We rent out small assembly and packing cells. Our customers need a floor-mounted four-axis SCARA robot arm that handles parts of up to 6 kg within a reach of 700 mm. Each arm moves to a new site several times a year, is bolted down by people who do not know it, gets jogged into things, and comes back with worn cabling. Our technicians must be able to exchange all cabling between base and arm without cutting or crimping a wire, and to find each axis's zero by eye.

The arm runs on our existing controller: four 200 V servo drives for 800 W of motors in all, a 24 V supply, and two cables with M25 round plugs. Our stands have four M8 holes on a 150 mm square and two 6 mm dowels, 114 mm apart, in line with the front holes. Tools clamp on a 20 mm h7 shaft end, 30 mm long. Users need 15 signal wires (DA-15 sockets) and two 4 mm air lines from base to outer arm. With the power off the load must stay up, yet one person must be able to let it down. Sites are dry and indoors; IP20 is enough.

| Target | Value |
|---|---|
| Yearly volume | 1,200 |
| Making cost | at most €4,500 |
| Mass without controller | at most 25 kg |
| Base on the stand, sockets included | at most 260 × 200 mm |
| Shoulder swing | at least ±115° |
| Radius that the tool cannot enter | at most 260 mm |
| Vertical stroke | at least 180 mm |
| Tool speed, level | at least 6 m/s |
| Tool speed, vertical | at least 0.9 m/s |
| Tool turning speed | at least 1,500°/s |
| Repeatability, level | 0.03 mm |
| Load on the tool end | 160 N down, 100 N sideways |
| Pull on any cabling within people's reach | 100 N |
| Free bore through the tool shaft | at least 12 mm |
| Positions kept without power | 12 months |

## Design

**What 6 kg at 700 mm asks**

Stretched out, the 160 N load tilts the shoulder with 160 × 0.7 = 112 N m and the elbow with 160 × 0.275 = 44 N m; by estimate the arm's own weight adds about 50 N m at the shoulder. The payload's inertia about the shoulder is 6 × 0.7² = 2.9 kg m²; I estimate about 3 more for the arm. A peak of 135 N m then gives about 23 rad/s².

A repeatability of 0.03 mm at 700 mm is an angle of 43 µrad. A planetary gearbox with 3 arcminutes of play would let the tool wander 0.6 mm, so both level axes get strain wave reducers. Their crossed roller bearings also carry the tilt.

**Two links, and the elbow motor on its own axis**

The links are 425 and 275 mm. With the elbow folded to 150° the tool comes within 232 mm of the shoulder axis. Equal links of 350 mm would come closer, to 181 mm, but nobody asks for that, and the 100 N side load would put 35 N m on the elbow in place of 27.5.

The shoulder has a 400 W motor and a size 25 reducer of 80:1. The elbow has 200 W and size 20, 50:1, with a peak of 55 N m. At 375 and 600°/s the motors turn at 5,000 and 5,100 rpm.

The elbow motor stands on the elbow axis, in the outer arm. Putting it in the base with a belt along the inner arm would save 0.9 × 0.425² = 0.16 kg m², little beside the payload, and would bring belt stretch into the repeatability. As built, the inner arm holds nothing live.

The inner arm is a cast channel 51 mm high with a 7 mm roof. Near the shoulder the load bends it with 160 N × 586 mm = 94 N m, about 10 MPa. With the elbow square, 44 N m twists it. An open channel is weak in twist, so 5 mm ribs zigzag through it.

**One shaft that lifts and turns**

A separate lifting screw and turning shaft would need a second guide at the far end of the arm. I use one hollow shaft, 20 mm outside and 14 mm inside, with ball screw and spline tracks and a turning nut for each. The price is in the control: turning the spline nut alone also moves the shaft 20 mm a turn, so the lift motor must turn along.

The lift motor gives 0.32 N m, a 32:48 belt makes that 0.48, and the 20 mm lead turns it into 2π × 0.48 / 0.02 = 151 N, about 130 after losses. Payload and shaft weigh 65 N. The 160 N case exceeds the continuous rating and stays below the 390 N peak, so it is for short pushes only.

At the bottom of its travel the tool end hangs 251 mm below the spline nut. A side load of 100 N gives 25 N m there. Counting the shaft only to the floor of its tracks (18.2 mm), that is 65 MPa. The tip bends by 0.4 to 0.7 mm, which has to settle before a part is placed. A thicker shaft would bend less but needs larger, dearer nuts; I accept the settling time.

**Turning the tool without a third precision gear**

A strain wave unit with a bore for the shaft would be simple, but the cost aim rules out a third. One belt stage of 12.5:1 on a 16-tooth pinion needs 200 teeth, which at 3 mm pitch is a 191 mm pulley in an arm 138 mm wide. Two stages, 18:80 and 16:45, fit. At 10 N m on the tool the second belt pulls 279 N of an allowed 420, and the first 93 N of 180. The countershaft's housing and the motor's plate slide in slots to tension them.

**Holding the load, and letting it go**

The lift brake holds 0.5 N m. The payload asks 65 × 0.02 / 2π / 1.5 = 0.14 N m, and the 160 N case, with the shaft's own weight, 0.35. That brake alone is not enough: with the screw nut held, the load would wind the shaft down through it. The roll motor therefore has a brake too, which needs only 165 × 0.02 / 2π / 12.5 = 0.04 of its 0.32 N m. A button on the arm opens both from a 24 V line that stays live after an emergency stop. With the controller switched off that line would be dead, so a 24 V battery of 1.2 Ah goes into the controller's cabinet with its charger, and feeds this line only. The brakes take 2 × 0.25 = 0.5 A, which it gives for over an hour. The button still needs the power cable, so the load is let down before that is unplugged.

Urethane buffers meet M8 heads about 2° beyond the range of shoulder and elbow. They catch a pushed or jogged arm. They cannot catch one at full speed: the payload alone carries ½ × 6 × 4.6² = 63 J, and 4.8 mm of urethane would need a mean force of 13 kN. The controller must brake first.

**Cabling that comes off whole**

Motors on the axes leave no passage through the joints, and cabling buried there would be slow to change. All eleven leads and tubes run in one outside hose, 30 mm across and 920 mm long. Its fitting stands on the base's deck, 112 mm behind the shoulder axis to keep the footprint short, and so bounds the swing at ±132°. In the base eight leads plug into a plate behind the connector panel, which draws out with them; the air tubes push into unions and the earth wire goes under a terminal screw. Each duty has its own housing and each axis its own key, so a hurried technician cannot cross them there. In the arm the three motors' plugs are alike, so their leads must be marked; the model has no marks yet. All these plugs pass the hose.

At each end two 220 N ties bind the leads to a steel anchor, so that a pull stops short of the plugs. In the arm, the hose's panel stands on steel brackets and stays wired when the cover lifts off.

A 2.4 Ah cell backs the encoders' turn counters. At 0.2 mA it lasts 12,000 h. It sits behind its own hatch, boxed off from the 200 V wiring, and can be changed with the controller on.

**Castings, covers and sheet for 1,200 a year**

Base, inner arm and outer frame are A356 gravity die castings. Sand castings would need heavier walls and more milling; pressure die casting costs more in tools and risks pores in threads and grease seats. The process asks for draft: 1.2° from the base's middle plane, where its die parts round one sand core, and 2° on the arms. Seats are milled afterwards.

The covers are moulded ABS, 2.5 and 2 mm thick. Panels and motor plates are laser cut and need no press tool. The large pulleys are cut from stock toothed bar.

**Bench units first, hose last**

The shoulder drive is built on its ring and lowered into the base. The outer arm is built on the bench, all but its hose panel and cover. The second roll belt goes round its flanged pinion before the roll pulley drops into the loop. Then the arm is bolted on, the finished cable set is plugged in at the arm, and the cover comes down along the hose. Its other end is then plugged in at the base, which the connector panel and floor plate close. Notches, grooves and a collar against its bumper mark the zeros.

**Check**

- Volume: 1,200 a year is about 5 a working day, which one die or mould for each part can give; the assembly time is still to be worked out.
- Cost: not costed, so the €4,500 stays open until every piece is priced, before release. Belts for the roll axis, gravity dies and sheet without press tools serve it.
- Mass: met, about 19 kg by estimate.
- Base: met, 226 × 172 mm from shoulder ring to sockets.
- Swing: met, ±132°. Inner radius: met, 232 mm. Both are to be checked again with the larger stops.
- Stops: missed at full speed; they catch only an arm that is pushed or jogged. Stroke: met, 200 mm. Bore: met, 14 mm.
- Speeds: the ratios give 7.5 m/s with both axes together, 1.1 m/s and 2,000°/s. To be tested, as the motors must reach 5,100 rpm.
- Repeatability: to be tested.
- Tool load: missed as a lasting load. 160 N exceeds the lift's continuous 130 N, and 100 N sideways exceeds the continuous torque of the shoulder (70 N m against 60) and of the elbow (27.5 against 25), so both are for short times only. Shaft (65 MPa in hardened steel) and inner arm (10 MPa in bending and about 20 in twist, even without its ribs, where untreated A356 yields at about 90) are lightly stressed; the reducers' tilt and the frame are to be tested.
- Pull on cabling: to be tested, at the hose, at the rear sockets and at the user's plug and air lines on the arm. Where the hose leaves its fitting, 177 mm above the brackets' feet, 100 N makes 17.7 N m.
- Power off: the load is held. The button can let it down after an emergency stop and, on the battery, with the controller off; how fast it then sinks is to be tested in both cases.
- Cable exchange: met; only ties are cut.
- Zeros: three axes have marks and the lift its bumper; their accuracy is to be tested.
- Positions: met by calculation, 16 months from a fresh cell.
- Interfaces, IP20 and 800 W: met (the gap round the tool shaft is (41 − 20) / 2 = 10.5 mm, under IP20's 12.5 mm; the motors make 400 + 200 + 2 × 100 W), except that the existing controller must be given the release battery and its charger. The buyer must be asked before release whether it may be.

**Still to do**

The model that follows has neither the release battery with its charger, nor the larger stops of point 2, nor the stronger drives of point 3. All three points hold up its release.

1. Test how fast the loaded shaft sinks while the button is held, after an emergency stop and with the controller off. Only motors with shorted windings slow it, so the drives must short them in both cases.
2. Enlarge the stops of shoulder and elbow until they catch the loaded arm at full speed, should the controller fail to brake it. Their longer path costs swing, of which the shoulder has 132 − 115 = 17° to spare, and the elbow 150 − 144 = 6° before the inner radius passes 260 mm; whether that is path enough is still to be worked out.
3. Ask the buyer whether 160 N down and 100 N sideways may be short pushes only. Lasting loads need larger reducers and stronger motors for elbow and lift, at more cost and beyond the controller's 800 W.

design.py (build123d, millimetres) builds the pieces and their assembly, and ends with product, the parts list, where each made piece names the folder of its shop programs. Its other words: bodies: what moves as one, the first standing still; joins: how the copies of a body hold; joints: a tree, each at 0 in the pose drawn; flexible: thin and springy; stops: copies that meet at the end of a range; couples: gears, screws, belts and cables; cables: drawn only; order: each copy with the way it comes from, and how far; show: about six seconds of the product at work; stands: false if it is held, hung or bolted down; mounted: what a wall, door or bench holds; in_place: wound, tied or threaded where it sits; yearly: how many are made in a year; spec: the ratings, loads, sizes and flows of such a product; drives: what moves each axis; tools: tool points with their payload; unit: two parts of one bought reducer or screw. Part 1 of 4:

FILE: design.py
"""Four-axis SCARA robot, 700 mm reach, 6 kg payload."""

import functools
import math
from collections import namedtuple

from build123d import *


# A set of like holes. at: their mouths; up: the way out of the mouth; d: the drill, or the thread if one is given;
# depth: of the full diameter; thread: its length; head: counterbore or spot face (diameter, depth).
Holes = namedtuple("Holes", "at up d depth thread head through", defaults=(0, None, True))
Plan = namedtuple("Plan", "nose_x nose_r corner_x corner_y corner_r side_r")  # a round nose, bowed sides, two rear corners
Motor = namedtuple("Motor", "side length encoder flange pilot circle screw shaft reach shoulder key")
Form = namedtuple("Form", "name pitch pitch_line depth root_r tip_r back")  # a timing belt and its pulley groove
Stage = namedtuple("Stage", "form teeth width z")  # a belt drive; teeth: driver, follower; z: the belt's lower edge in the outer arm
Pair = namedtuple("Pair", "size code at rating")  # a plug and its receptacle in the plug plate
Reducer = namedtuple("Reducer", "ratio d height spline_d spline_h gear_d race_d spline_circle flange_circle screw cord spline_ring flange_ring flange_group")
TOP, UNDER, REAR, FRONT = (0, 0, 1), (0, 0, -1), (1, 0, 0), (-1, 0, 0)
PITCH = {3: 0.5, 4: 0.7, 5: 0.8, 6: 1, 8: 1.25, 32: 1.5}
CLEAR = {3: 3.4, 4: 4.5, 5: 5.5, 6: 6.6, 8: 9}


def circle(d, count, first=0, centre=(0, 0)):
    turns = [math.radians(first + 360 * k / count) for k in range(count)]
    return [(centre[0] + d / 2 * math.cos(t), centre[1] + d / 2 * math.sin(t)) for t in turns]


def pairs(*spots):
    return [(x, side * y) for x, y in spots for side in (1, -1)]


def on(z, spots):
    return [(x, y, z) for x, y in spots]


def flange_screws(gear):
    """Six like groups round a reducer's output flange."""
    return [spot for first in gear.flange_group for spot in circle(gear.flange_circle, 6, first)]


def spline_dowel(gear, centre=(0, 0)):
    """Half way between two screws of the circular spline."""
    return circle(gear.spline_circle, 1, 0, centre)


def flange_dowel(gear):
    """Half way between two groups of the flange's screws."""
    return circle(gear.flange_circle, 1, (gear.flange_group[-1] + 60) / 2)


def blind(at, up, size, thread):
    return Holes(at, up, size, thread + 3 * PITCH[size], thread, through=False)


def tapped(at, up, size, wall):
    return Holes(at, up, size, wall, wall)


def reamed(at, up, pin):
    """Blind H7 holes that take half of a dowel pin."""
    return Holes(at, up, pin[0], pin[1] / 2, through=False)


# ---------------------------------------------------------------- axes and pose
INNER_LENGTH, OUTER_LENGTH = 425, 275
SHOULDER_RANGE, ELBOW_RANGE, ROLL_RANGE, STROKE, OVERRUN = 132, 150, 360, 200, 2  # the lift's bumpers lie beyond both ends of its stroke
SHOULDER_POSE, ELBOW_POSE, LIFT_POSE = -110, 111, 11
INNER_LEVEL, OUTER_LEVEL = 186, 252  # undersides of the two arms
FIT, LEAD_IN = 0.02, 0.5  # play of a pilot in its seat, taken off the pilot; chamfer of seats and pilots
SHEET = 2
SMALL_DOWEL, LARGE_DOWEL, REAM_STOCK, REAM_ROOM = (3, 10), (4, 12), 0.2, 2  # pins clock the ring, both sides of each reducer and the nut carrier
DIAMOND_LAND, DIAMOND_FLANK, DIAMOND_PRESS = 0.8, 30, 0.01  # a diamond pin clocks by two lands, and leaves the distance to the pilot or dowel beside it free; its shank is p6
EDGE_BREAK = 0.3  # on the faced edges of the castings that a hand meets
ZERO_MARK = (2, 5, 0.8)  # wide, long, deep

# ---------------------------------------------------------------- bought drives
CAM_KEY, PULLEY_KEY, PINION_KEY = (5, 16), (3, 14), (3, 12)  # DIN 6885 A; the makers of 40 mm servo motors cut their 8 mm shafts for a 3 mm key
SHOULDER_MOTOR = Motor(60, 96, 24, 8, 50, 70, 5, 14, 30, 10, CAM_KEY)  # 400 W, 60 mm servo flange
ELBOW_MOTOR = SHOULDER_MOTOR._replace(length=74)  # 200 W
LIFT_MOTOR = Motor(40, 62, 20, 4, 30, 46, 4, 8, 40, 5, PULLEY_KEY)  # 100 W, 40 mm servo flange; its shaft runs on into the brake
MOTOR_BRAKE = 32  # the roll motor has a brake of its own: else the load would wind the quill down through the braked screw nut
ROLL_MOTOR = LIFT_MOTOR._replace(length=LIFT_MOTOR.length + MOTOR_BRAKE, reach=25, shoulder=3)
KEY_START, CAM_HUB = 2, 20.5  # the wave generator's hub stands 0.5 past the shaft, so that the washer clamps it
CAM_WASHER_D, CAM_WASHER_H, CAM_SCREW = 20, 3, 4
SHOULDER_GEAR = Reducer(80, 110, 34, 85, 12, 63, 92, 77, 102, 4, 1.5, 66, 91, (0, 15, 30))  # size 25 hat-type strain wave unit
ELBOW_GEAR = Reducer(50, 90, 29, 70, 8.5, 51, 75, 62, 84, 3, 1, 54, 74, (0, 30))  # size 20
FLEX_FLANGE, SPLINE_SCREWS = 3, 16
GT3, GT5, GROOVE_FLANK = Form("3GT", 3, 0.38, 1.14, 0.85, 0.25, 1.25), Form("5GT", 5, 0.57, 1.93, 1.44, 0.5, 1.9), 12  # round grooves that the belt's teeth fill
# A 3GT belt may pull 20 N and a 5GT belt 28 N for each mm of width. At the drives' peaks the lift belt pulls 60 N of 180, the first roll belt 100 of 180
# and the second 280 of 420, with 15, 7 and 6.4 teeth in mesh. The two roll stages give 12.5:1.
LIFT_STAGE, FIRST_STAGE, SECOND_STAGE = Stage(GT3, (32, 48), 9, 41.5), Stage(GT3, (18, 80), 9, 12), Stage(GT5, (16, 45), 15, 23)
BELT_PLAY = 0.5  # to each side, on its pulleys

# ---------------------------------------------------------------- base (origin: J1 axis on the floor)
FOOT_FRONT, BASE_REAR, FOOT_HALF, FOOT_HEIGHT, FOOT_CORNER = -58, 143, 86, 10, 8
BODY_FRONT, BODY_HALF, BODY_NOSE, BODY_CORNER, BODY_BLEND = -56, 62, 53, 5, 4
DECK, DECK_EDGE, COLLAR_D, COLLAR_FOOT, COLLAR_CONE, COLLAR_EDGE = 171, 3, 134, 150, 20, 6
BASE_DRAFT = 1.2  # from the middle plane, where the die parts
BASE_WALL, REAR_WALL, DECK_WALL = 6, 9, 7
FOOT_PITCH, FOOT_FIRST = 150, -43  # four M8 floor bolts on a 150 mm square
RING_D, RING_SEAT, RING_H, RING_RELIEF = 134, 169, 13, 140
RING_SPIGOT_D, RING_SPIGOT_H, RING_RECESS, RING_CIRCLE = 100, 5, 2, 120
HOSE_D, HOSE_X, HOSE_THREAD, HOSE_BORE, FITTING_THREAD = 30, 112, 32, 26, 9  # conduit fittings M32 x 1.5
DECK_STOPS = pairs((88, 35))
FLOOR_X, FLOOR_HALF, FLOOR_CORNER, FLOOR_LAP, FLOOR_SHEET, FLOOR_RECESS = (-36, 120), 42, 15, 10, 3, 3.5  # opening and its plate
FLOOR_SCREWS = pairs((-15, 47), (42, 47), (100, 47))
PANEL_X, PANEL_Z, PANEL_SIZE, PANEL_LAP, PANEL_CORNER = 140.5, 85, (104, 130), 10, 6  # connector panel
PANEL_SCREWS = [(a, b) for a in (-47, 47) for b in (-55, 0, 55)]
SOCKETS, SOCKET_THREAD, PANEL_DSUB, PANEL_AIR = [(-21, 9), (21, 9)], 25, (-19, 42), [(14, 42), (32, 42)]
SOCKET_FLAT = 11.4  # from the axis to the flat on a socket's shank, which its D hole holds against turning
# The earth bar stands on two clinched studs behind the connector panel; each conductor has a terminal of its own
EARTH_BAR, EARTH_BAR_B, EARTH_BAR_STUDS, EARTH_BAR_LIFT, EARTH_WAYS, EARTH_PITCH = (62, 9, 6), 29, 54, 8, 7, 6.5
PANEL_STUDS, STUD_D = [(side * EARTH_BAR_STUDS / 2, EARTH_BAR_B) for side in (-1, 1)], 4
HATCH_AT, HATCH_SIZE, HATCH_COVER = (0, -30), (60, 26), (76, 44)
BATTERY_BOARD, BATTERY_PITCH, BATTERY_STANDOFF, BOARD_T, BOX_WALL, BOX_GAP = (75, 45), (66, 36), 25, 1.6, 2, 0.3  # the board is the floor of a closed box
CELL_AT, CELL_PLUG, BATTERY_PLUG = (0, -3), (0, 9), (22, 9)
# The hose's loom and the J1 leads plug into a plate behind the connector panel, which draws out with them on their loops
PLUG_PLATE_X, PLUG_PLATE_Y, PLUG_SPACERS, PLUG_SPACER_H = (-40, 40), (-18, 35), [(-36, 27), (36, 27)], 55
# No plug enters another's receptacle: each duty has a housing of its own, and each axis its own key in that housing. All pass the bore of the hose
MOTOR_HOUSING, SIGNAL_HOUSING, BRAKE_HOUSING, USER_HOUSING = (10, 10), (12, 7), (14, 6.5), (19, 6)
PLUG_CODES, CODE_PITCH = "ABCD", 1.6
PLUG_ROWS, PLUG_COLUMNS, PLUG_TOP = (-9, 9), (28, 12), (20, 27)  # motors on one side and encoders on the other; over them the user's lead and the 24 V lead of brakes and lamp
PLUG_GRID = [(x, y) for y in PLUG_ROWS for x in PLUG_COLUMNS]
PAIRS = {**{f"J{k + 1} motor": Pair(MOTOR_HOUSING, k, (-x, y), "4 poles, 250 V 9 A") for k, (x, y) in enumerate(PLUG_GRID)},
         **{f"J{k + 1} signal": Pair(SIGNAL_HOUSING, k, (x, y), "8 poles, 50 V 3 A") for k, (x, y) in enumerate(PLUG_GRID)},
         "Brake": Pair(BRAKE_HOUSING, 0, PLUG_TOP, "5 poles, 50 V 3 A"), "User": Pair(USER_HOUSING, 0, (-PLUG_TOP[0], PLUG_TOP[1]), "16 poles, 50 V 1 A")}
CATCH_WIDTH, CATCH_H = 3, 0.8  # the ramp on a receptacle that its plug's latch drops behind
# At each end two ties bind the whole loom to a steel anchor, over the rubber insert that stands out of the conduit fitting
INSERT_H, INSERT_OUT, ANCHOR_GAP, ANCHOR_NECK = 24, 16, 12.5, 14  # the gap is from the loom's axis to the anchor; the ties go round its neck
LOOM_TIE, LOOM_TIE_D, LOOM_TIES, TIE_PLAY = (4.8, 1.3), 24.4, (7.5, 13), 0.3  # drawn tight they squeeze the insert by a sixth; their places are from the fitting's end
TIE_SPAN = (LOOM_TIES[0] - LOOM_TIE[0] / 2 - TIE_PLAY, LOOM_TIES[1] + LOOM_TIE[0] / 2 + TIE_PLAY)
BASE_LOOM_Z = DECK - FITTING_THREAD
BASE_ANCHOR_SIZE, BASE_ANCHOR_DROP, BASE_ANCHOR_SLOT = (54, 20), 1, 3.5  # its top edge lies this far under the fitting's end
BASE_ANCHOR_SCREWS, ANCHOR_RIB, ANCHOR_RIB_X = [(-22, -16.5), (22, -16.5)], 10, HOSE_X + ANCHOR_GAP + SHEET  # it lies on two ribs of the rear wall
BASE_EARTH, BASE_EARTH_Z, EARTH_BOSS, EARTH_SEAT, EARTH_STOCK = (95, -33), 21, (14, 11), 16, 1.5  # a boss over the floor opening with a bare, faced seat
FOOT_HOLES = Holes(on(FOOT_HEIGHT + 2, pairs((FOOT_FIRST, FOOT_PITCH / 2), (FOOT_FIRST + FOOT_PITCH, FOOT_PITCH / 2))), TOP, 9, FOOT_HEIGHT + 2, head=(24, 3))
DOWEL_HOLES = Holes(on(0, pairs((FOOT_FIRST, 57))), UNDER, 6, FOOT_HEIGHT + 3)  # 6 H7
RING_THREADS = blind(on(RING_SEAT, circle(RING_CIRCLE, 8, 22.5)), TOP, 5, 10.5)
DECK_STOP_THREADS = tapped(on(DECK, DECK_STOPS), TOP, 8, 14)
HOSE_THREADS = tapped([(HOSE_X, 0, DECK)], TOP, HOSE_THREAD, DECK_WALL)
FLOOR_THREADS = tapped(on(FLOOR_RECESS, FLOOR_SCREWS), UNDER, 3, FOOT_HEIGHT + 1 - FLOOR_RECESS)
PANEL_THREADS = tapped([(PANEL_X, a, PANEL_Z + b) for a, b in PANEL_SCREWS], REAR, 4, PANEL_X - BASE_REAR + REAR_WALL)
BASE_ANCHOR_HOLES = Holes([(PANEL_X, a, BASE_LOOM_Z + b) for a, b in BASE_ANCHOR_SCREWS], REAR, CLEAR[3], PANEL_X - ANCHOR_RIB_X)  # countersunk, under the connector panel
BASE_EARTH_THREADS = tapped(on(BASE_EARTH_Z, [BASE_EARTH]), UNDER, 4, EARTH_BOSS[1])
RING_DOWEL = circle(RING_CIRCLE, 1, 180)
BASE_PIN_HOLE = reamed(on(RING_SEAT, RING_DOWEL), TOP, LARGE_DOWEL)

# shoulder ring (origin: middle of the face that lies on the base)
RING_HOLES = Holes(on(RING_H, circle(RING_CIRCLE, 8, 22.5)), TOP, CLEAR[5], RING_H, head=(9.5, 5.5))
RING_SPLINE_HOLES = Holes(on(-RING_SPIGOT_H, circle(SHOULDER_GEAR.spline_circle, SPLINE_SCREWS, 11.25)), UNDER, CLEAR[4], RING_SPIGOT_H + RING_H - RING_RECESS, head=(7.5, 4.5))
MOTOR_SEAL = (54, 1.5)  # O-ring on the flanges of the J1 and J2 motors, which close the reducers' grease rooms
RING_MOTOR_THREADS = blind(on(-RING_SPIGOT_H, circle(SHOULDER_MOTOR.circle, 4, 45)), UNDER, 5, 10)
RING_PIN_HOLE, RING_SPLINE_PIN_HOLE = reamed(on(0, RING_DOWEL), UNDER, LARGE_DOWEL), reamed(on(RING_H - RING_RECESS, spline_dowel(SHOULDER_GEAR)), TOP, SMALL_DOWEL)
RING_MARK = (RING_D / 2 - 2 * ZERO_MARK[1], RING_D / 2 + ZERO_MARK[0])  # a groove under the inner arm's notch

# ---------------------------------------------------------------- inner arm (origin: J1 axis at its underside)
INNER_HEIGHT, INNER_DRAFT, INNER_EDGE = 51, 2, 2
SHOULDER_R, ELBOW_R, INNER_HALF, INNER_BLEND = 60, 50, 53, 60
CHANNEL_HALF, CHANNEL_ROOF, RIB, RIB_NODES = 45, 44, 5, (114, 172, 230, 288, 346)
SHOULDER_SEAT = RING_SEAT + RING_H - RING_RECESS + SHOULDER_GEAR.height - INNER_LEVEL
GREASE_ROOM, ELBOW_SEAT, ELBOW_POCKET, ELBOW_FLOOR, ELBOW_SPOT = 84, 48, 84, 37, 70
SHOULDER_PILOT, SHOULDER_RELIEF = 6, SHOULDER_GEAR.d + 1  # only the end of the bore fits the reducer, so that the arm cannot jam on its way down
LID_D, LID_RECESS, LID_CIRCLE = 91, 4, 83
ELBOW_AT, EYE_AT, ARM_BUFFERS, ARM_STOPS = (INNER_LENGTH, 0), (67, 0), pairs((91, 22)), pairs((365, 12))
SHOULDER_HOLES = Holes(on(INNER_HEIGHT, flange_screws(SHOULDER_GEAR)), TOP, CLEAR[4], INNER_HEIGHT - SHOULDER_SEAT, head=(7.5, 4.5))
ELBOW_HOLES = Holes(on(ELBOW_FLOOR, circle(ELBOW_GEAR.spline_circle, SPLINE_SCREWS, 11.25, ELBOW_AT)), UNDER, CLEAR[3], ELBOW_SEAT - ELBOW_FLOOR)
LID_THREADS = blind(on(LID_RECESS, circle(LID_CIRCLE, 4, 45, ELBOW_AT)), UNDER, 3, 7.5)
ARM_BUFFER_THREADS = blind(on(0, ARM_BUFFERS), UNDER, 8, 14)
ARM_STOP_THREADS = tapped(on(INNER_HEIGHT, ARM_STOPS), TOP, 8, 14)
EYE_THREADS = tapped(on(INNER_HEIGHT, [EYE_AT]), TOP, 8, ARM_STOP_THREADS.depth)  # for a lifting eye
SHOULDER_PIN_HOLE, ELBOW_PIN_HOLE = reamed(on(SHOULDER_SEAT, flange_dowel(SHOULDER_GEAR)), UNDER, SMALL_DOWEL), reamed(on(ELBOW_SEAT, spline_dowel(ELBOW_GEAR, ELBOW_AT)), TOP, SMALL_DOWEL)
# The stops catch an arm that is pushed or jogged past its range; from full speed the controller brakes it before them.
BUFFER_D, BUFFER_BORE, BUFFER_H, BUFFER_SPACER = 22, 12.4, 14, 4  # a sleeve stretched over an M8 head and its steel spacer; crushed flat, it leaves the arm clear of the hose fitting

# ---------------------------------------------------------------- outer arm (origin: J2 axis at the frame's underside, x toward the quill)
QUILL_AT = (OUTER_LENGTH, 0)
FRAME_PLAN = Plan(OUTER_LENGTH, 57, -22, 23, 36, 1050)
FRAME_HEIGHT, OUTER_DRAFT = 53, 2
BRIM_H, BRIM_EDGE = 2, 1  # the cover's brim lies on the frame's rim and forms the ledge
LIP_H, LIP_T, LIP_PLAY, LIP_GAP = 3, 1.7, 0.6, 16  # a lip under it reaches into the tub, with a gap at each screw post
COVER_PLAN, RIDGE_PLAN = Plan(OUTER_LENGTH, 50.5, -25, 37.4, 14, 1000), Plan(225, 42, -22, 23, 29, 3000)
COVER_ROOF = [(340, 71), (300, 88), (260, 104), (220, 119), (180, 133), (140, 144), (100, 151), (60, 155.5), (20, 157.5), (-20, 158), (-60, 158)]  # x, height on the middle line
RIDGE_ROOF = [(300, 71), (260, 96), (220, 119), (180, 140), (140, 156), (100, 166.5), (60, 171.5), (20, 173), (-20, 173), (-60, 172.5)]
COVER_WALL, COVER_CROWN, COVER_EDGE, RIDGE_BLEND = 2.5, 400, 6, 3
PAD_X, PAD_HALF, PAD_TOP, PAD_CORNER, PAD_EDGE = (-40, 106), 37, 174, 10, 1.5
FLUTES, FLUTE_R, FLUTE_FLOOR, FLUTE_EDGE = pairs((243, 48.5), (-27, 45.5)), 6.5, 56, 1.5
FLUTE_ROUND, PAD_ROUND, COVER_ROOT = COVER_WALL / 2, 0.6, 0.8  # the corners inside the flutes, round the user panel, and at the roots of brim and pad
TOWER_D, TOWER_TOP, TOWER_BLEND = 48.5, 130.5, 2
SLEEVE_D, SLEEVE_H, SLEEVE_BORE, SLEEVE_SPIGOT = 48, 15, 41, 5
NUT_COVER_WALL, BOWL_D, BOWL_DEPTH, NECK_D, NECK_DEPTH, NECK_HOLE, BOWL_BLEND = 2, 82, 26, 58, 38.5, 42, 2
NUT_COVER_ROUND, NECK_EDGE, STEP_EDGE = NUT_COVER_WALL / 2, 1.5, 3  # inside corners are rounded with half the wall
TUNNEL_HALF, TUNNEL_DEPTH, TRAY_REAR, TRAY_HALF, TRAY_DEPTH = 19, 21, 132, 32, 10
BOWL_SCREWS, BOWL_POST = circle(86, 4, 270, QUILL_AT)[:3], 11
TRAY_SCREWS, TRAY_POST = pairs((144, 20)), 3
GATE_LAND = (0.5, 10, 1.5)  # proud, wide, high: the gate is cut off on a land of the tray's rear wall

# The user panel stays on its brackets, wired; the cover's pad lies over its edge and lifts off past it, along the hose.
USER_TOP, USER_PLAY = PAD_TOP - COVER_WALL, 0.5
USER_STANDOFFS, PAD_SCREWS = pairs((-16, 29), (25, 29)), pairs((-26, 30), (35, 30), (97, 27))
USER_WINDOW, USER_WINDOW_HALF = (-35, 92), 26
USER_AIR, USER_DSUB, LAMP_AT, BUTTON_AT, USER_EARTH = [(78, -17), (78, 0)], (70, 18), (45, 1), (50, -18.5), (27, 12)
AIR_THREAD, LAMP_THREAD, BUTTON_THREAD = 12, 16, 10
DSUB_PITCH, DSUB_CUTOUT, DSUB_BODY, DSUB_HOLE = 33.3, (28.8, 11.4), (27.5, 10.7), 3.1  # DA-15 socket, IEC 60807-3
ELBOW_FITTING_KNEE, ELBOW_FITTING_FOOT, ELBOW_FITTING_ANGLE, ELBOW_FITTING_REACH = 28.5, 13.5, 45, 42

# quill: ball screw and spline shaft 20 x 20, two starts; tool end 20 h7
QUILL_D, QUILL_BORE, QUILL_LENGTH, QUILL_TIP, QUILL_LEAD = 20, 14, 408, -93, 20
SPLINE_TRACKS = [60 * k + 30 for k in range(6)]
TRACK_R, TRACK_DEPTH = 1.6, 0.9
STOP_COLLAR_D, STOP_COLLAR_H, TOOL_LENGTH, CLAMP_OFFSET, CLAMP_SEAT, SLIT = 39, 12, 30, 14, 4, 1.5
BUMPER_D, BUMPER_BORE, BUMPER_H = 35, 22, 5  # one under the spline nut, two on the screw nut
SNAP_RING, SNAP_LAND, SNAP_RECESS = (22.7, 19.2, 1.2), 1.5, 23.6  # outside, groove, thick; sunk in the upper collar, it backs the clamp against a falling load

# inside the outer arm
FRAME_WALL, FRAME_FLOOR, NOSE_FLOOR, NOSE_FLOOR_FROM = 4.5, 6, 10, 232
GEAR_SEAT, MOTOR_DECK, DECK_D = INNER_LEVEL + ELBOW_SEAT + ELBOW_GEAR.height - OUTER_LEVEL, 26, 102
FRAME_BUFFER = (58, 0)
Nut = namedtuple("Nut", "d end_d bottom top seat ring flange flange_d circle screw pulley_circle")  # heights in the arm
SPLINE_NUT = Nut(43.5, 43.5, -35, 28, 56, (-6, 15), (-6, 0), 72, 64, 4, 36)  # the rotary nuts of a 20 x 20 ball screw spline: pilots 56, flanges 72, screw circles 64
SCREW_NUT = SPLINE_NUT._replace(end_d=38, bottom=53, top=100, ring=(56, 77), flange=(71, 77), screw=3, pulley_circle=31)
CARRIER_D, CARRIER_ROOM, CARRIER_PLATE, CARRIER_CIRCLE, BELT_ROOM = 93, 72, 8, 85, 77
CARRIER_SCREWS, CARRIER_DOWELS = pairs(*circle(CARRIER_CIRCLE, 6, 45)[:2]), pairs(*circle(CARRIER_CIRCLE, 1, 75))  # a dowel and a diamond pin put the two nuts in line
CARRIER_H = SCREW_NUT.flange[0] - FRAME_HEIGHT
LIFT_AT, ROLL_AT, COUNTER_AT = (112, -26), (116, 20), (200, 0)  # for belts of 450, 330 and 310 mm
SMALL_HUB, SMALL_HUB_D, RIM = 6, 18, 1  # of the stock pulleys
PLATE_T, SLOT_TRAVEL = 4, 4
ROLL_PLATE_Z = FIRST_STAGE.z + FIRST_STAGE.width + BELT_PLAY + RIM + SMALL_HUB + ROLL_MOTOR.shoulder - PLATE_T
LIFT_SLOTS, ROLL_SLOTS = [(-20, -26), (24, -26), (-26, 21)], [(-35, -4), (8, 28), (34, -8)]
BRAKE_D, BRAKE_H, BRAKE_EAR, BRAKE_SPACER, BRAKE_SCREWS = 40, 20, 6, 25, circle(56, 2, 9)  # its front spacer stands inside the belt's loop
PULLEY_BORE, LIFT_RECESS, ROLL_RECESS, LIFT_HUB_D = 22.5, 2, 6, 40.3
FLANGE_D, FLANGE_BORE, FLANGE_T, FLANGE_EDGE, FLANGE_SEAT = 49, 40.5, 1.5, 0.3, 40.58  # two pressed rings keep the long lift belt on its upright pulley
HOUSING_Z, HOUSING_D, HOUSING_FOOT, HOUSING_TOP, HOUSING_FLANGE, HOUSING_LIP = 6.5, 34, -12.5, 11.5, 4, 2
HOUSING_SIZE, HOUSING_SLOTS, HOUSING_PAD = (46, 98), pairs((15, 43), (-15, 43)), (27, 51)  # the pad by its half sizes
# Two 6001 bearings, C3. The upper one, inside the large pulley, carries 470 N of belt pull: over 20,000 h at top speed.
BEARING_D, BEARING_BORE, BEARING_H, BEARING_SHOULDER, SPACER_D = 28, 12, 8, 25, 16
BEARING_JOURNAL, FIXED_SEAT, FLOATING_SEAT = BEARING_BORE + 0.005, BEARING_D - 0.02, BEARING_D + 0.02  # k5, N7 and G7
BEARING_FLOAT = 1  # the lower outer ring is shut in between the lip and a circlip; the upper one slides, in a seat that is deeper by this
CIRCLIP_GROOVE, CIRCLIP_T, CIRCLIP_BACK, CIRCLIP_EAR = (29.4, 1.3), 1.2, 2.9, 4.8  # DIN 472 for a 28 mm bore
CIRCLIP_Z = HOUSING_FOOT + HOUSING_LIP + BEARING_H
COUNTER_FLANGE_D, COUNTER_FLANGE_T, COUNTER_NECK, END_GAP = 51, 2.5, 1, 0.5  # the shaft ends short of its washers
PINION_BORE, PINION_RECESS = 10, 2.5  # its washer is sunk, for the lift belt passes over it
WHEEL_BORE, WHEEL_SCREWS, WHEEL_FACE = 36, circle(42, 4, 45), FIRST_STAGE.width + 2 * BELT_PLAY
COUNTER_WASHER_D, COUNTER_WASHER_H = 16, 3
BRACKET_HALF, BRACKET_FOOT_HALF, BRACKET_BEND, USER_STANDOFF = 39, 53, 2, 12
BRACKET_TOP = USER_TOP - USER_STANDOFF
BRACKET_FOOT_X, BRACKET_LEG_X, BRACKET_REAR, BRACKET_TAIL, BRACKET_INNER = (32, 66), (-12, 42), -33, 34, 23
BRACKET_SCREWS, STANDOFF_D = pairs((40, 48), (58, 48)), 4.2
ARM_LOOM_Z = USER_TOP - FITTING_THREAD
ARM_ANCHOR_X, ARM_ANCHOR_SCREWS, ARM_ANCHOR_HEAD = (-37, -21), pairs((-28, 28.5)), (22, 4)  # it bridges the brackets' tails; the head of its tongue keeps the ties on
TIES, TIE_PITCH, TIE_HOLE, TIE_BAND, TIE_ROOM = [(40, 116), (44, 100)], 11, 3.5, (2.5, 1), 4.2  # x and z on each bracket's leg; no lead runs ahead of the motors, where the belts are
JUNCTION_AT, JUNCTION_BOARD, JUNCTION_PITCH = (59, 0), (64, 32), (56, 24)  # it lies across the arm, under the user panel
JUNCTION_SCREWS = pairs(*[(JUNCTION_AT[0] + s * JUNCTION_PITCH[1] / 2, JUNCTION_PITCH[0] / 2) for s in (1, -1)])
JUNCTION_PLUGS = {"supply": (-13, -9), "button": (4, -9), "lamp": (17, -9), "roll brake": (-18.5, 9), "lift brake": (18.5, 9)}
LIFT_POSTS = [(LIFT_AT[0] + x, LIFT_AT[1] + y) for x, y in LIFT_SLOTS]
ROLL_POSTS = [(ROLL_AT[0] + x, ROLL_AT[1] + y) for x, y in ROLL_SLOTS]
CARRIER_POSTS, DOWEL_POSTS = [[(OUTER_LENGTH + x, y) for x, y in group] for group in (CARRIER_SCREWS, CARRIER_DOWELS)]
GEAR_HOLES = Holes(on(MOTOR_DECK, flange_screws(ELBOW_GEAR)), TOP, CLEAR[3], MOTOR_DECK - GEAR_SEAT, head=(6, 3.5))
DECK_THREADS = blind(on(MOTOR_DECK, circle(ELBOW_MOTOR.circle, 4, 45)), TOP, 5, 10)
FRAME_EARTHS, FRAME_EARTH_BOSS, FRAME_EARTH_Z = pairs((22, 49)), 11, MOTOR_DECK + 2  # two bosses, faced and left bare
FRAME_EARTH_THREADS = blind(on(FRAME_EARTH_Z, FRAME_EARTHS), TOP, 4, 8.5)
RIM_THREADS = blind(on(FRAME_HEIGHT, FLUTES + CARRIER_POSTS + LIFT_POSTS + BRACKET_SCREWS), TOP, 4, 10)
ROLL_POST_THREADS = blind(on(ROLL_PLATE_Z, ROLL_POSTS), TOP, 4, 10)
JUNCTION_THREADS = blind(on(FRAME_HEIGHT, JUNCTION_SCREWS), TOP, 3, 7.5)
HOUSING_THREADS = tapped(on(0, [(COUNTER_AT[0] + x, y) for x, y in HOUSING_SLOTS]), UNDER, 4, HOUSING_Z)
SPLINE_NUT_THREADS = tapped(on(0, circle(SPLINE_NUT.circle, 6, 30, QUILL_AT)), UNDER, 4, NOSE_FLOOR)
BOWL_THREADS, TRAY_THREADS = blind(on(0, BOWL_SCREWS), UNDER, 3, NOSE_FLOOR + 1.5), tapped(on(0, TRAY_SCREWS), UNDER, 3, FRAME_FLOOR)
FRAME_BUFFER_THREADS = tapped(on(0, [FRAME_BUFFER]), UNDER, 8, 14)
GEAR_PIN_HOLE, POST_PIN_HOLES = reamed(on(GEAR_SEAT, flange_dowel(ELBOW_GEAR)), UNDER, SMALL_DOWEL), reamed(on(FRAME_HEIGHT, DOWEL_POSTS), TOP, LARGE_DOWEL)
FRAME_TAIL = FRAME_PLAN.corner_x - FRAME_PLAN.corner_r
ELBOW_MARK = (INNER_LENGTH + FRAME_TAIL - 2 * ZERO_MARK[1], INNER_LENGTH + FRAME_TAIL)  # a groove in the inner arm, under the notch in the frame's tail

# small pieces, each about its own origin
CARRIER_HOLES = Holes(on(CARRIER_H, CARRIER_SCREWS), TOP, CLEAR[4], CARRIER_H)
CARRIER_THREADS = tapped(on(CARRIER_H, circle(SCREW_NUT.circle, 6, 30)), TOP, 4, CARRIER_PLATE)
CARRIER_PIN_HOLES = Holes(on(CARRIER_H, CARRIER_DOWELS), TOP, LARGE_DOWEL[0], CARRIER_H)
ROLL_PULLEY_H = SECOND_STAGE.z + SECOND_STAGE.width + BELT_PLAY - SPLINE_NUT.top
LIFT_PULLEY_H, LIFT_FACE = SCREW_NUT.bottom - LIFT_STAGE.z + BELT_PLAY + FLANGE_T, LIFT_STAGE.width + 2 * BELT_PLAY
LIFT_RIM = (LIFT_PULLEY_H - FLANGE_T - LIFT_FACE, LIFT_PULLEY_H - FLANGE_T)
LIFT_HUB = [(LIFT_HUB_D, -LIFT_RECESS), (LIFT_HUB_D, LIFT_RIM[0] - 2 * FLANGE_T), (FLANGE_SEAT, LIFT_RIM[0] - FLANGE_T)]  # diameter, height: a taper leads the flange onto its seat
ROLL_PULLEY_HOLES = Holes(on(ROLL_PULLEY_H, circle(SPLINE_NUT.pulley_circle, 6)), TOP, CLEAR[4], ROLL_PULLEY_H, head=(7.5, 5.5))
LIFT_PULLEY_HOLES = Holes(on(LIFT_PULLEY_H, circle(SCREW_NUT.pulley_circle, 6)), TOP, CLEAR[3], LIFT_PULLEY_H, head=(6, 4.5))
COUNTERSINK = {3: 6.7, 4: 9}  # ISO 10642

# countershaft (origin: the underside of its lower bearing)
COUNTER_JOURNAL = HOUSING_TOP - HOUSING_FOOT - HOUSING_LIP
COUNTER_FLANGE_Z = COUNTER_JOURNAL + COUNTER_NECK
PINION_Z = COUNTER_FLANGE_Z + COUNTER_FLANGE_T
PINION_TOP = PINION_Z + SECOND_STAGE.width + 2 * (BELT_PLAY + RIM) - PINION_RECESS  # the floor of its recess
COUNTER_THREADS = [blind([(0, 0, END_GAP)], UNDER, 4, 8.5), blind([(0, 0, PINION_TOP - END_GAP)], TOP, 4, 8.5)]
COUNTER_FLANGE_HOLES = Holes(on(PINION_Z, WHEEL_SCREWS), TOP, CLEAR[3], COUNTER_FLANGE_T)
WHEEL_THREADS = tapped(on(WHEEL_FACE - COUNTER_FLANGE_T, WHEEL_SCREWS), TOP, 3, WHEEL_FACE - COUNTER_FLANGE_T)

# ================================================================ shared features
UP = (Align.CENTER, Align.CENTER, Align.MIN)


def slope(degrees):
    return math.tan(math.radians(degrees))


def level(z):
    return Plane.XY.offset(z)


def rod(d, z0, z1, at=((0, 0),), mode=Mode.ADD):
    """Upright cylinders from z0 to z1."""
    with Locations(*[(x, y, min(z0, z1)) for x, y in at]):
        Cylinder(d / 2, abs(z1 - z0), align=UP, mode=mode)


def bore(d, z0, z1, at=((0, 0),)):
    rod(d, z0, z1, at, Mode.SUBTRACT)


def post(d, tip, root, at, draft=2, mode=Mode.ADD):
    """Drafted bosses, d across at the tip and wider at the root."""
    wide = d / 2 + abs(tip - root) * slope(draft)
    with Locations(*[(x, y, min(tip, root)) for x, y in at]):
        Cone(*((wide, d / 2) if tip > root else (d / 2, wide)), abs(tip - root), align=UP, mode=mode)


def lathe(profile, at=(0, 0), mode=Mode.ADD):
    """Revolves an outline of (diameter, z) about an upright axis."""
    with BuildSketch(Plane.XZ.offset(-at[1]), mode=Mode.PRIVATE) as half:
        Polygon(*[(at[0] + d / 2, z) for d, z in profile], align=None)
    revolve(half.sketch, Axis((*at, 0), (0, 0, 1)), mode=mode)


def slab(x, y, z, corner=0, mode=Mode.ADD, taper=0):
    """A block between two values each of x, y and z; it tapers from the first z to the second."""
    with BuildSketch(level(z[0]), mode=Mode.PRIVATE) as plan:
        with Locations((sum(x) / 2, sum(y) / 2)):
            RectangleRounded(x[1] - x[0], y[1] - y[0], corner) if corner else Rectangle(x[1] - x[0], y[1] - y[0])
    drafted(plan.sketch, z[1] - z[0], taper, mode)


def drafted(sketch, height, draft, mode=Mode.ADD):
    """Extrudes a level sketch up or down, narrowing by the draft."""
    face = sketch.faces()[0]
    extrude(face if face.normal_at().Z * height > 0 else -face, abs(height), taper=draft, mode=mode)


def seat(d, mouth, floor, at=(0, 0)):
    """A bore with a lead-in at its mouth."""
    way = math.copysign(1, floor - mouth)
    lathe([(0, mouth - way), (d + 2 * LEAD_IN, mouth - way), (d + 2 * LEAD_IN, mouth), (d, mouth + way * LEAD_IN), (d, floor), (0, floor)], at, Mode.SUBTRACT)


def groove_size(inside, cord):
    """Both diameters and the depth of a face groove that squeezes its O-ring by a quarter."""
    return inside - 0.45 * cord, inside + 2.45 * cord, 0.75 * cord


def groove(inside, cord, face, way):
    small, large, deep = groove_size(inside, cord)
    lathe([(small, face), (large, face), (large, face + way * deep), (small, face + way * deep)], mode=Mode.SUBTRACT)


def mouths(holes, lift=0.0):
    """Where the screws of a set of holes bear: on its counterbores, or lift above its mouths."""
    sunk = holes.head[1] if holes.head else 0
    return [Location(Plane(Vector(p) + Vector(holes.up) * (lift - sunk), z_dir=holes.up)) for p in holes.at]


def drill(*sets):
    """Cuts sets of holes; a blind thread or dowel hole ends in the drill that came before it, and that drill's point."""
    for holes in sets:
        core = holes.d - (PITCH[holes.d] if holes.thread else REAM_STOCK)
        tip = core / 2 * slope(20)
        profile = [(holes.head[0], 3), (holes.head[0], -holes.head[1]), (holes.d, -holes.head[1])] if holes.head else [(holes.d, 0)]
        if holes.through:
            profile += [(holes.d, -holes.depth), (0, -holes.depth)]
        else:
            full, drilled = (holes.thread, holes.depth) if holes.thread else (holes.depth, holes.depth + REAM_ROOM - tip)
            profile += [(holes.d, -full), (core, -full), (core, -drilled), (0, -drilled - tip)]
        with BuildPart(mode=Mode.PRIVATE) as tool:
            lathe([(0, profile[0][1]), *profile])
        with Locations(*mouths(holes._replace(head=None))):
            add(tool.part, mode=Mode.SUBTRACT)


def countersunk(size, at, depth=None):
    with Locations(*at):
        CounterSinkHole(CLEAR[size] / 2, COUNTERSINK[size] / 2, depth, counter_sink_angle=90)


def notch_at(tail):
    """The centre of the cutter that nicks a zero mark into an arm's tail."""
    return (tail + ZERO_MARK[2] - ZERO_MARK[0] / 2, 0)


def zero_notch(tail):
    bore(ZERO_MARK[0], 0, ZERO_MARK[1], [notch_at(tail)])


def zero_groove(span, face):
    """A zero mark along x in a face that looks up."""
    with BuildSketch(level(face), mode=Mode.PRIVATE) as mark:
        SlotCenterPoint((sum(span) / 2, 0), (span[1], 0), ZERO_MARK[0])
    extrude(mark.sketch, ZERO_MARK[2], UNDER, mode=Mode.SUBTRACT)


def boat(plan, z, inset=0.0):
    """The outline of the outer arm at one height, drawn in by inset."""
    nose, corner = Vector(plan.nose_x, 0), Vector(plan.corner_x, plan.corner_y)
    a, b, span = plan.side_r - plan.nose_r, plan.side_r - plan.corner_r, (corner - nose).length
    way, along = (corner - nose) / span, (a * a - b * b + span * span) / (2 * span)
    centre = nose + way * along + Vector(-way.Y, way.X) * math.sqrt(a * a - along * along)
    nose_r, corner_r = plan.nose_r - inset, plan.corner_r - inset
    front, back = nose + (nose - centre) / a * nose_r, corner + (corner - centre) / b * corner_r
    rear = corner - Vector(corner_r, 0)
    with BuildSketch(level(z), mode=Mode.PRIVATE) as outline:
        with BuildLine():
            RadiusArc(front, back, inset - plan.side_r)
            RadiusArc(back, rear, -corner_r)
            mirror(about=Plane.XZ)
            Line(rear, (rear.X, -rear.Y))
            ThreePointArc(front, nose + Vector(nose_r, 0), (front.X, -front.Y))
        make_face()
    return outline.sketch


# ================================================================ outer shapes
@functools.cache
def base_skin():
    """Foot, body with its round front and boxy rear, and the collar under the shoulder ring."""
    lean = slope(BASE_DRAFT)

    def plan(front, rear, half, front_r, rear_r):
        with BuildSketch(mode=Mode.PRIVATE) as outline:
            Polygon((front, 0), (front + half * lean, -half), (rear - half * lean, -half), (rear, 0), (rear - half * lean, half), (front + half * lean, half), align=None)
            fillet([v for v in outline.vertices() if abs(v.Y) > 1 and v.X < 0], front_r)
            fillet([v for v in outline.vertices() if abs(v.Y) > half - 0.01 and v.X > rear / 2], rear_r)
        return outline.sketch

    with BuildPart() as skin:
        extrude(plan(BODY_FRONT, BASE_REAR - 0.5, BODY_HALF, BODY_NOSE, BODY_CORNER), DECK)
        with BuildPart(mode=Mode.PRIVATE) as collar:
            lathe([(0, COLLAR_FOOT - COLLAR_CONE), (COLLAR_D - 2 * COLLAR_CONE, COLLAR_FOOT - COLLAR_CONE), (COLLAR_D, COLLAR_FOOT), (COLLAR_D, DECK), (0, DECK)])
            fillet(collar.edges().filter_by(GeomType.CIRCLE).group_by(Axis.Z)[1], COLLAR_EDGE)
        add(collar.part)
        split(bisect_by=Plane.ZX)  # each half of the die forms one side of the collar's blend
        fillet([e for e in skin.edges() if COLLAR_FOOT - COLLAR_CONE < (box := e.bounding_box()).min.Z < DECK - 1 and box.max.Y > 1 and e.geom_type != GeomType.CIRCLE], BODY_BLEND)
        mirror(about=Plane.ZX)
        fillet(skin.edges().group_by(Axis.Z)[-1], DECK_EDGE)
        reach = FOOT_HALF + 10
        with BuildSketch(Plane.YZ):
            Polygon((-reach, 0), (reach, 0), (reach, FOOT_HEIGHT - 10 * lean), (0, FOOT_HEIGHT + FOOT_HALF * lean), (-reach, FOOT_HEIGHT - 10 * lean), align=None)
        extrude(amount=2 * BASE_REAR, both=True)
        fillet([e for e in skin.edges() if FOOT_HEIGHT < (box := e.bounding_box()).min.Z and box.max.Z < 2 * FOOT_HEIGHT and box.size.Y > 1], BODY_BLEND)
        with BuildSketch():  # trims the foot to its outline
            Rectangle(5 * BASE_REAR, 3 * reach)
            add(plan(FOOT_FRONT, BASE_REAR, FOOT_HALF, FOOT_CORNER, FOOT_CORNER), mode=Mode.SUBTRACT)
        extrude(amount=2 * FOOT_HEIGHT, mode=Mode.SUBTRACT)
    return skin.part


def inner_plan(z, inset=0.0):
    """Two round ends and nearly straight sides, blended into the larger end."""
    with BuildSketch(level(z), mode=Mode.PRIVATE) as outline:
        Circle(SHOULDER_R - inset)
        with Locations((INNER_LENGTH, 0)):
            Circle(ELBOW_R - inset)
        lean = math.asin((INNER_HALF - ELBOW_R) / INNER_LENGTH)
        side = [(x + (r - inset) * math.sin(lean), (r - inset) * math.cos(lean)) for x, r in ((0, INNER_HALF), (INNER_LENGTH, ELBOW_R))]
        Polygon(*[(x, -y) for x, y in side], *side[::-1], align=None)
        fillet([v for v in outline.vertices() if 0 < v.X < SHOULDER_R and abs(v.Y) > 1], INNER_BLEND + inset)
    return outline.sketch


@functools.cache
def inner_skin():
    with BuildPart() as skin:
        drafted(inner_plan(0), INNER_HEIGHT, INNER_DRAFT)
        fillet(skin.edges().group_by(Axis.Z)[-1], INNER_EDGE)
    return skin.part


@functools.cache
def frame_skin():
    with BuildPart() as skin:
        drafted(boat(FRAME_PLAN, 0), FRAME_HEIGHT, OUTER_DRAFT)
    return skin.part


def rim_outline(inset=0.0):
    """The top edge of the frame, drawn in by inset."""
    return boat(FRAME_PLAN, FRAME_HEIGHT, FRAME_HEIGHT * slope(OUTER_DRAFT) + inset)


def hump(plan, roof, wall, foot):
    """One swell of the arm cover: drafted walls under a crowned roof, with a round edge between them."""
    reach, sections = 80, []
    drop = COVER_CROWN - math.sqrt(COVER_CROWN**2 - reach**2)
    for k, (x, z) in enumerate(roof):
        (x0, z0), (x1, z1) = roof[max(k - 1, 0)], roof[min(k + 1, len(roof) - 1)]
        top = z - wall * math.hypot(1, (z1 - z0) / (x1 - x0))
        with BuildSketch(Plane.YZ.offset(x), mode=Mode.PRIVATE) as section:
            with BuildLine():
                ThreePointArc((-reach, top - drop), (0, top), (reach, top - drop))
                Polyline((reach, top - drop), (reach, 0), (-reach, 0), (-reach, top - drop))
            make_face()
        sections.append(section.sketch)
    with BuildPart(mode=Mode.PRIVATE) as swell:
        drafted(boat(plan, foot, wall + (foot - FRAME_HEIGHT) * slope(OUTER_DRAFT)), PAD_TOP + 5 - foot, OUTER_DRAFT)
        loft(sections, mode=Mode.INTERSECT)
        fillet(max(swell.faces(), key=lambda f: f.area * f.normal_at().Z).edges(), COVER_EDGE - wall)
    return swell.part


@functools.cache
def cover_body(wall=0.0):
    """The arm cover as a solid; with a wall, the room inside it."""
    foot = FRAME_HEIGHT - bool(wall)
    with BuildPart() as body:
        add(hump(COVER_PLAN, COVER_ROOF, wall, foot))
        add(hump(RIDGE_PLAN, RIDGE_ROOF, wall, foot))
        fillet(body.edges(Select.NEW).filter_by(lambda e: e.bounding_box().min.Z > FLUTE_FLOOR), RIDGE_BLEND + wall)
        post(TOWER_D - 2 * wall, TOWER_TOP, FRAME_HEIGHT + 15, [QUILL_AT], 1)
        fillet(max(body.faces().filter_by(GeomType.CONE).filter_by(lambda f: abs(f.bounding_box().max.Z - TOWER_TOP) < 0.01), key=lambda f: f.area).edges().filter_by(lambda e: e.bounding_box().max.Z < TOWER_TOP - 1), TOWER_BLEND + wall)
        for x, y in FLUTES:  # screw flutes, open to the side
            with BuildSketch(level(PAD_TOP + 2), mode=Mode.PRIVATE) as flute:
                with Locations((x, y + math.copysign(15, y))):
                    SlotCenterToCenter(30, 2 * (FLUTE_R + wall + 1.3), rotation=90)
            drafted(flute.sketch, (foot - 1 if wall else FLUTE_FLOOR) - PAD_TOP - 2, 1.1, Mode.SUBTRACT)
            fillet(body.edges(Select.NEW).filter_by(lambda e: e.bounding_box().max.Z > FLUTE_FLOOR + 1), FLUTE_ROUND if wall else FLUTE_EDGE)
        with BuildPart(mode=Mode.PRIVATE) as pad:
            slab((PAD_X[0] + wall - 1, PAD_X[1] - wall + 1), (wall - PAD_HALF - 1, PAD_HALF - wall + 1), (PAD_TOP - 1 / slope(OUTER_DRAFT), PAD_TOP - wall), PAD_CORNER + 1 - wall, taper=OUTER_DRAFT)
            fillet(pad.edges().group_by(Axis.Z)[-1], PAD_ROUND if wall else PAD_EDGE)
        add(pad.part)
        if not wall:
            fillet(body.edges(Select.NEW), COVER_ROOT)
    return body.part


@functools.cache
def nut_cover_body(wall=0.0):
    """Bowl and neck under the spline nut, the tunnel under the countershaft and the flat tray behind it."""
    top, bowl = bool(wall), BOWL_D / 2 - wall
    with BuildPart() as body:
        with BuildSketch(Plane.XZ) as section:
            with BuildLine():
                side = Line((OUTER_LENGTH + bowl + 0.05 * top, top), (OUTER_LENGTH + bowl - 0.3, -6))
                belly = TangentArc(side @ 1, (OUTER_LENGTH + NECK_D / 2 + 0.4 - wall, 0.7 * wall - BOWL_DEPTH), tangent=side % 1)
                Polyline(belly @ 1, (OUTER_LENGTH + NECK_D / 2 - wall, wall - NECK_DEPTH), (OUTER_LENGTH, wall - NECK_DEPTH), (OUTER_LENGTH, top), side @ 0)
            make_face()
            fillet(section.vertices().sort_by_distance(belly @ 1)[0], NUT_COVER_ROUND + wall)
            fillet(section.vertices().group_by(Axis.Y)[0].sort_by(Axis.X)[-1], NUT_COVER_ROUND if wall else NECK_EDGE)
        revolve(axis=Axis((OUTER_LENGTH, 0, 0), (0, 0, 1)))
        for x0, half, depth, corner, blend in ((COUNTER_AT[0] - TUNNEL_HALF, TUNNEL_HALF, TUNNEL_DEPTH, TUNNEL_HALF - 0.5, BOWL_BLEND), (TRAY_REAR, TRAY_HALF, TRAY_DEPTH, 10, NUT_COVER_ROUND)):
            with BuildPart(mode=Mode.PRIVATE) as step:
                slab((x0 + wall, OUTER_LENGTH + 5), (wall - half, half - wall), (top, wall - depth), corner - wall, taper=3)
                fillet(step.edges().group_by(Axis.Z)[0], STEP_EDGE - wall)
            add(step.part)
            fillet(body.edges(Select.NEW).filter_by(lambda e: e.bounding_box().min.Z < -1), blend + wall)
    return body.part

# ================================================================ castings
@functools.cache
def base_room():
    """The hollow of the base, with the collar, the stop bosses, the loom anchor's ribs and the earth boss standing into it, and its three openings."""
    ceiling, half = DECK - DECK_WALL, BODY_HALF - BASE_WALL
    with BuildPart() as room:
        with BuildSketch(level(FOOT_HEIGHT + 1)) as plan:
            with Locations((BODY_FRONT + BASE_WALL, 0)):
                Rectangle(BASE_REAR - REAR_WALL - BODY_FRONT - BASE_WALL, 2 * half, align=(Align.MIN, Align.CENTER))
            fillet(plan.vertices().group_by(Axis.X)[0], BODY_NOSE - BASE_WALL)
            fillet(plan.vertices().group_by(Axis.X)[-1], 3)
        extrude(amount=ceiling - FOOT_HEIGHT - 1)
        fillet(room.edges().filter_by(Plane.XY), 2.5)
        bore(COLLAR_D, COLLAR_FOOT + 3, DECK)
        post(18, DECK - DECK_STOP_THREADS.depth, DECK, DECK_STOPS, 5, Mode.SUBTRACT)
        for a, b in BASE_ANCHOR_SCREWS:
            with BuildSketch(Plane.YZ.offset(ANCHOR_RIB_X)):
                SlotCenterPoint((a, (BASE_LOOM_Z + b + DECK) / 2), (a, BASE_LOOM_Z + b), ANCHOR_RIB)
            extrude(amount=PANEL_X - ANCHOR_RIB_X, mode=Mode.SUBTRACT)
        (x, y), (wide, high) = BASE_EARTH, EARTH_BOSS
        slab((x - wide / 2, x + wide / 2), (-BODY_HALF, y + wide / 2), (BASE_EARTH_Z - EARTH_STOCK, BASE_EARTH_Z + high), 5, Mode.SUBTRACT)
        rod(RING_SPIGOT_D - 4, COLLAR_FOOT, DECK + 25)
        slab(FLOOR_X, (-FLOOR_HALF, FLOOR_HALF), (-25, FOOT_HEIGHT + 2), FLOOR_CORNER)
        with BuildSketch(Plane.YZ.offset(BASE_REAR - 2 * REAR_WALL)):
            with Locations((0, PANEL_Z)):
                RectangleRounded(PANEL_SIZE[0] - 2 * PANEL_LAP, PANEL_SIZE[1] - 2 * PANEL_LAP, PANEL_CORNER)
        extrude(amount=2 * REAR_WALL + 25)
    return room.part


def floor_outline(play=0.0):
    with BuildSketch(mode=Mode.PRIVATE) as outline:
        with Locations((sum(FLOOR_X) / 2, 0)):
            RectangleRounded(FLOOR_X[1] - FLOOR_X[0] + 2 * (FLOOR_LAP + play), 2 * (FLOOR_HALF + FLOOR_LAP + play), FLOOR_CORNER + FLOOR_LAP + play)
    return outline.sketch


def panel_outline(play=0.0):
    with BuildSketch(mode=Mode.PRIVATE) as outline:
        RectangleRounded(PANEL_SIZE[0] + 2 * play, PANEL_SIZE[1] + 2 * play, PANEL_CORNER + play)
    return outline.sketch


PANEL_PLANE = Plane((PANEL_X, 0, PANEL_Z), x_dir=(0, 1, 0), z_dir=REAR)


def make_base():
    with BuildPart() as base:
        add(base_skin())
        add(base_room(), mode=Mode.SUBTRACT)
        bore(RING_RELIEF, RING_SEAT, DECK)
        seat(RING_SPIGOT_D, RING_SEAT, RING_SEAT - RING_SPIGOT_H - 2)
        extrude(floor_outline(0.5), FLOOR_RECESS, mode=Mode.SUBTRACT)
        extrude(PANEL_PLANE * panel_outline(1), 5, mode=Mode.SUBTRACT)
        bore(EARTH_SEAT, BASE_EARTH_Z - EARTH_STOCK, BASE_EARTH_Z, [BASE_EARTH])
        drill(FOOT_HOLES, DOWEL_HOLES, RING_THREADS, BASE_PIN_HOLE, DECK_STOP_THREADS, HOSE_THREADS, FLOOR_THREADS, PANEL_THREADS, BASE_EARTH_THREADS)
        countersunk(3, mouths(BASE_ANCHOR_HOLES), BASE_ANCHOR_HOLES.depth)
    return base.part


@functools.cache
def inner_casting():
    """A channel, open below, with zigzag ribs against twisting; a grease room over J1 and a screw pocket under J2."""
    with BuildPart() as arm:
        add(inner_skin())
        with BuildSketch(mode=Mode.PRIVATE) as bays:
            Rectangle(INNER_LENGTH, 2 * CHANNEL_HALF, align=(Align.MIN, Align.CENTER))
            pierce(2 * SHOULDER_R, [(0, 0)])
            pierce(2 * ELBOW_R - 2, [ELBOW_AT])
            with Locations((ARM_BUFFERS[0][0], 0)):
                Rectangle(RIB, 2 * SHOULDER_R, mode=Mode.SUBTRACT)
            nodes = [Vector(x, (-1) ** k * (CHANNEL_HALF + 2)) for k, x in enumerate(RIB_NODES)]
            for a, b in zip(nodes, nodes[1:]):
                SlotCenterPoint((a + b) / 2, b, RIB, mode=Mode.SUBTRACT)
        for bay in bays.sketch.faces():
            with BuildPart(mode=Mode.PRIVATE) as pocket:
                drafted(bay.fillet_2d(5.5, bay.vertices()), CHANNEL_ROOF, INNER_DRAFT)
                fillet(pocket.edges().group_by(Axis.Z)[-1], 3)
            add(pocket.part, mode=Mode.SUBTRACT)
        post(16, 0, CHANNEL_ROOF + 1, ARM_BUFFERS)
        post(18, INNER_HEIGHT - ARM_STOP_THREADS.depth, CHANNEL_ROOF + 1, [*ARM_STOPS, EYE_AT], 5)
        post(SHOULDER_GEAR.d - 5, SHOULDER_SEAT - 1.5, 0, [(0, 0)], mode=Mode.SUBTRACT)
        post(GREASE_ROOM, CHANNEL_ROOF, SHOULDER_SEAT - 2, [(0, 0)], 3, Mode.SUBTRACT)
        with BuildPart(mode=Mode.PRIVATE) as pocket:
            post(ELBOW_POCKET - 2, ELBOW_FLOOR - 1.5, 0, [ELBOW_AT])
            post(9, -1, ELBOW_FLOOR, [p[:2] for p in LID_THREADS.at], mode=Mode.SUBTRACT)
        add(pocket.part, mode=Mode.SUBTRACT)
    return arm.part


def make_inner_arm():
    with BuildPart() as arm:
        add(inner_casting())
        seat(SHOULDER_RELIEF, 0, SHOULDER_SEAT - SHOULDER_PILOT)
        seat(SHOULDER_GEAR.d, SHOULDER_SEAT - SHOULDER_PILOT, SHOULDER_SEAT)
        seat(ELBOW_GEAR.spline_d, INNER_HEIGHT, ELBOW_SEAT, ELBOW_AT)
        bore(ELBOW_SPOT, LID_RECESS, ELBOW_FLOOR, [ELBOW_AT])
        bore(LID_D + 1, 0, LID_RECESS, [ELBOW_AT])
        zero_notch(-SHOULDER_R)
        zero_groove(ELBOW_MARK, INNER_HEIGHT)
        drill(SHOULDER_HOLES, ELBOW_HOLES, SHOULDER_PIN_HOLE, ELBOW_PIN_HOLE, LID_THREADS, ARM_BUFFER_THREADS, ARM_STOP_THREADS, EYE_THREADS)
    return arm.part


@functools.cache
def frame_casting():
    """A tub, open above, with the elbow's motor deck and the posts of all that stands in it."""

    def tied(d, top, *spots):
        """A post that runs on into the next post."""
        for side in (1, -1):
            for a, b in zip(spots, spots[1:]):
                a, b = Vector(a[0], side * a[1]), Vector(b[0], side * b[1])
                with BuildSketch(level(FRAME_FLOOR - 1), mode=Mode.PRIVATE) as root:
                    SlotCenterPoint((a + b) / 2, b, d + 2 * (top - FRAME_FLOOR + 1) * slope(1.5))
                drafted(root.sketch, top - FRAME_FLOOR + 1, 1.5, Mode.SUBTRACT)

    def web(spot, wall, thickness=RIB):
        """Ties a post to the wall, under the cover's lip."""
        with BuildSketch(level(FRAME_FLOOR - 1), mode=Mode.PRIVATE) as root:
            SlotCenterPoint((Vector(spot) + Vector(wall)) / 2, wall, thickness + 1.5)
        drafted(root.sketch, FRAME_HEIGHT - LIP_H - FRAME_FLOOR, 1.5, Mode.SUBTRACT)

    with BuildPart() as room:
        drafted(rim_outline(FRAME_WALL), FRAME_FLOOR - FRAME_HEIGHT, 1.5)
        fillet(room.edges().group_by(Axis.Z)[0], 3)
        slab((NOSE_FLOOR_FROM, OUTER_LENGTH + 70), (-70, 70), (0, NOSE_FLOOR), mode=Mode.SUBTRACT, taper=5)
        slab((-70, DECK_D / 2), (-DECK_D / 2 - 15, DECK_D / 2 + 15), (0, MOTOR_DECK), 45, Mode.SUBTRACT, 3)
        slab((COUNTER_AT[0] - HOUSING_PAD[0], COUNTER_AT[0] + HOUSING_PAD[0]), (-HOUSING_PAD[1], HOUSING_PAD[1]), (0, HOUSING_Z), 8, Mode.SUBTRACT, 5)
        post(16, FRAME_FLOOR - 1.5, FRAME_FLOOR, [ROLL_AT], 30)  # a dimple under the roll motor's shaft
        post(10, FRAME_HEIGHT, 0, FLUTES + LIFT_POSTS + CARRIER_POSTS + DOWEL_POSTS, 1.5, Mode.SUBTRACT)
        post(10, ROLL_PLATE_Z, 0, ROLL_POSTS, 2, Mode.SUBTRACT)
        post(8, FRAME_HEIGHT, 0, JUNCTION_SCREWS, 2, Mode.SUBTRACT)
        post(16, FRAME_BUFFER_THREADS.depth, 0, [FRAME_BUFFER], 3, Mode.SUBTRACT)
        post(FRAME_EARTH_BOSS, FRAME_EARTH_Z, MOTOR_DECK - 1, FRAME_EARTHS, 5, Mode.SUBTRACT)
        tied(10, FRAME_HEIGHT, BRACKET_SCREWS[0], BRACKET_SCREWS[2])
        for x, y in CARRIER_SCREWS + CARRIER_DOWELS:
            web((OUTER_LENGTH + x, y), Vector(QUILL_AT) + Vector(x, y).normalized() * FRAME_PLAN.nose_r, 9)
        for side in (1, -1):
            for spot, wall, thickness in ((FLUTES[0], (243, 60), 9), (FLUTES[2], (-29, 56), 9), ((49, 48), (49, 64), RIB)):
                web((spot[0], side * spot[1]), (wall[0], side * wall[1]), thickness)
        for x, y in LIFT_POSTS[:2]:
            web((x, y), (x, -66))
        for x, y in (((0, 49), (46, 80)), ((0, 49), (-80, -46))):  # the deck runs on to the posts beside it
            slab(x, y, (0, MOTOR_DECK), 3, Mode.SUBTRACT, 2)
    with BuildPart() as frame:
        add(frame_skin())
        add(room.part, mode=Mode.SUBTRACT)
    return frame.part


def housing_slot():
    with BuildSketch(mode=Mode.PRIVATE) as slot:
        with Locations(COUNTER_AT):
            SlotCenterToCenter(SLOT_TRAVEL, HOUSING_D + 0.4)
    return slot.sketch
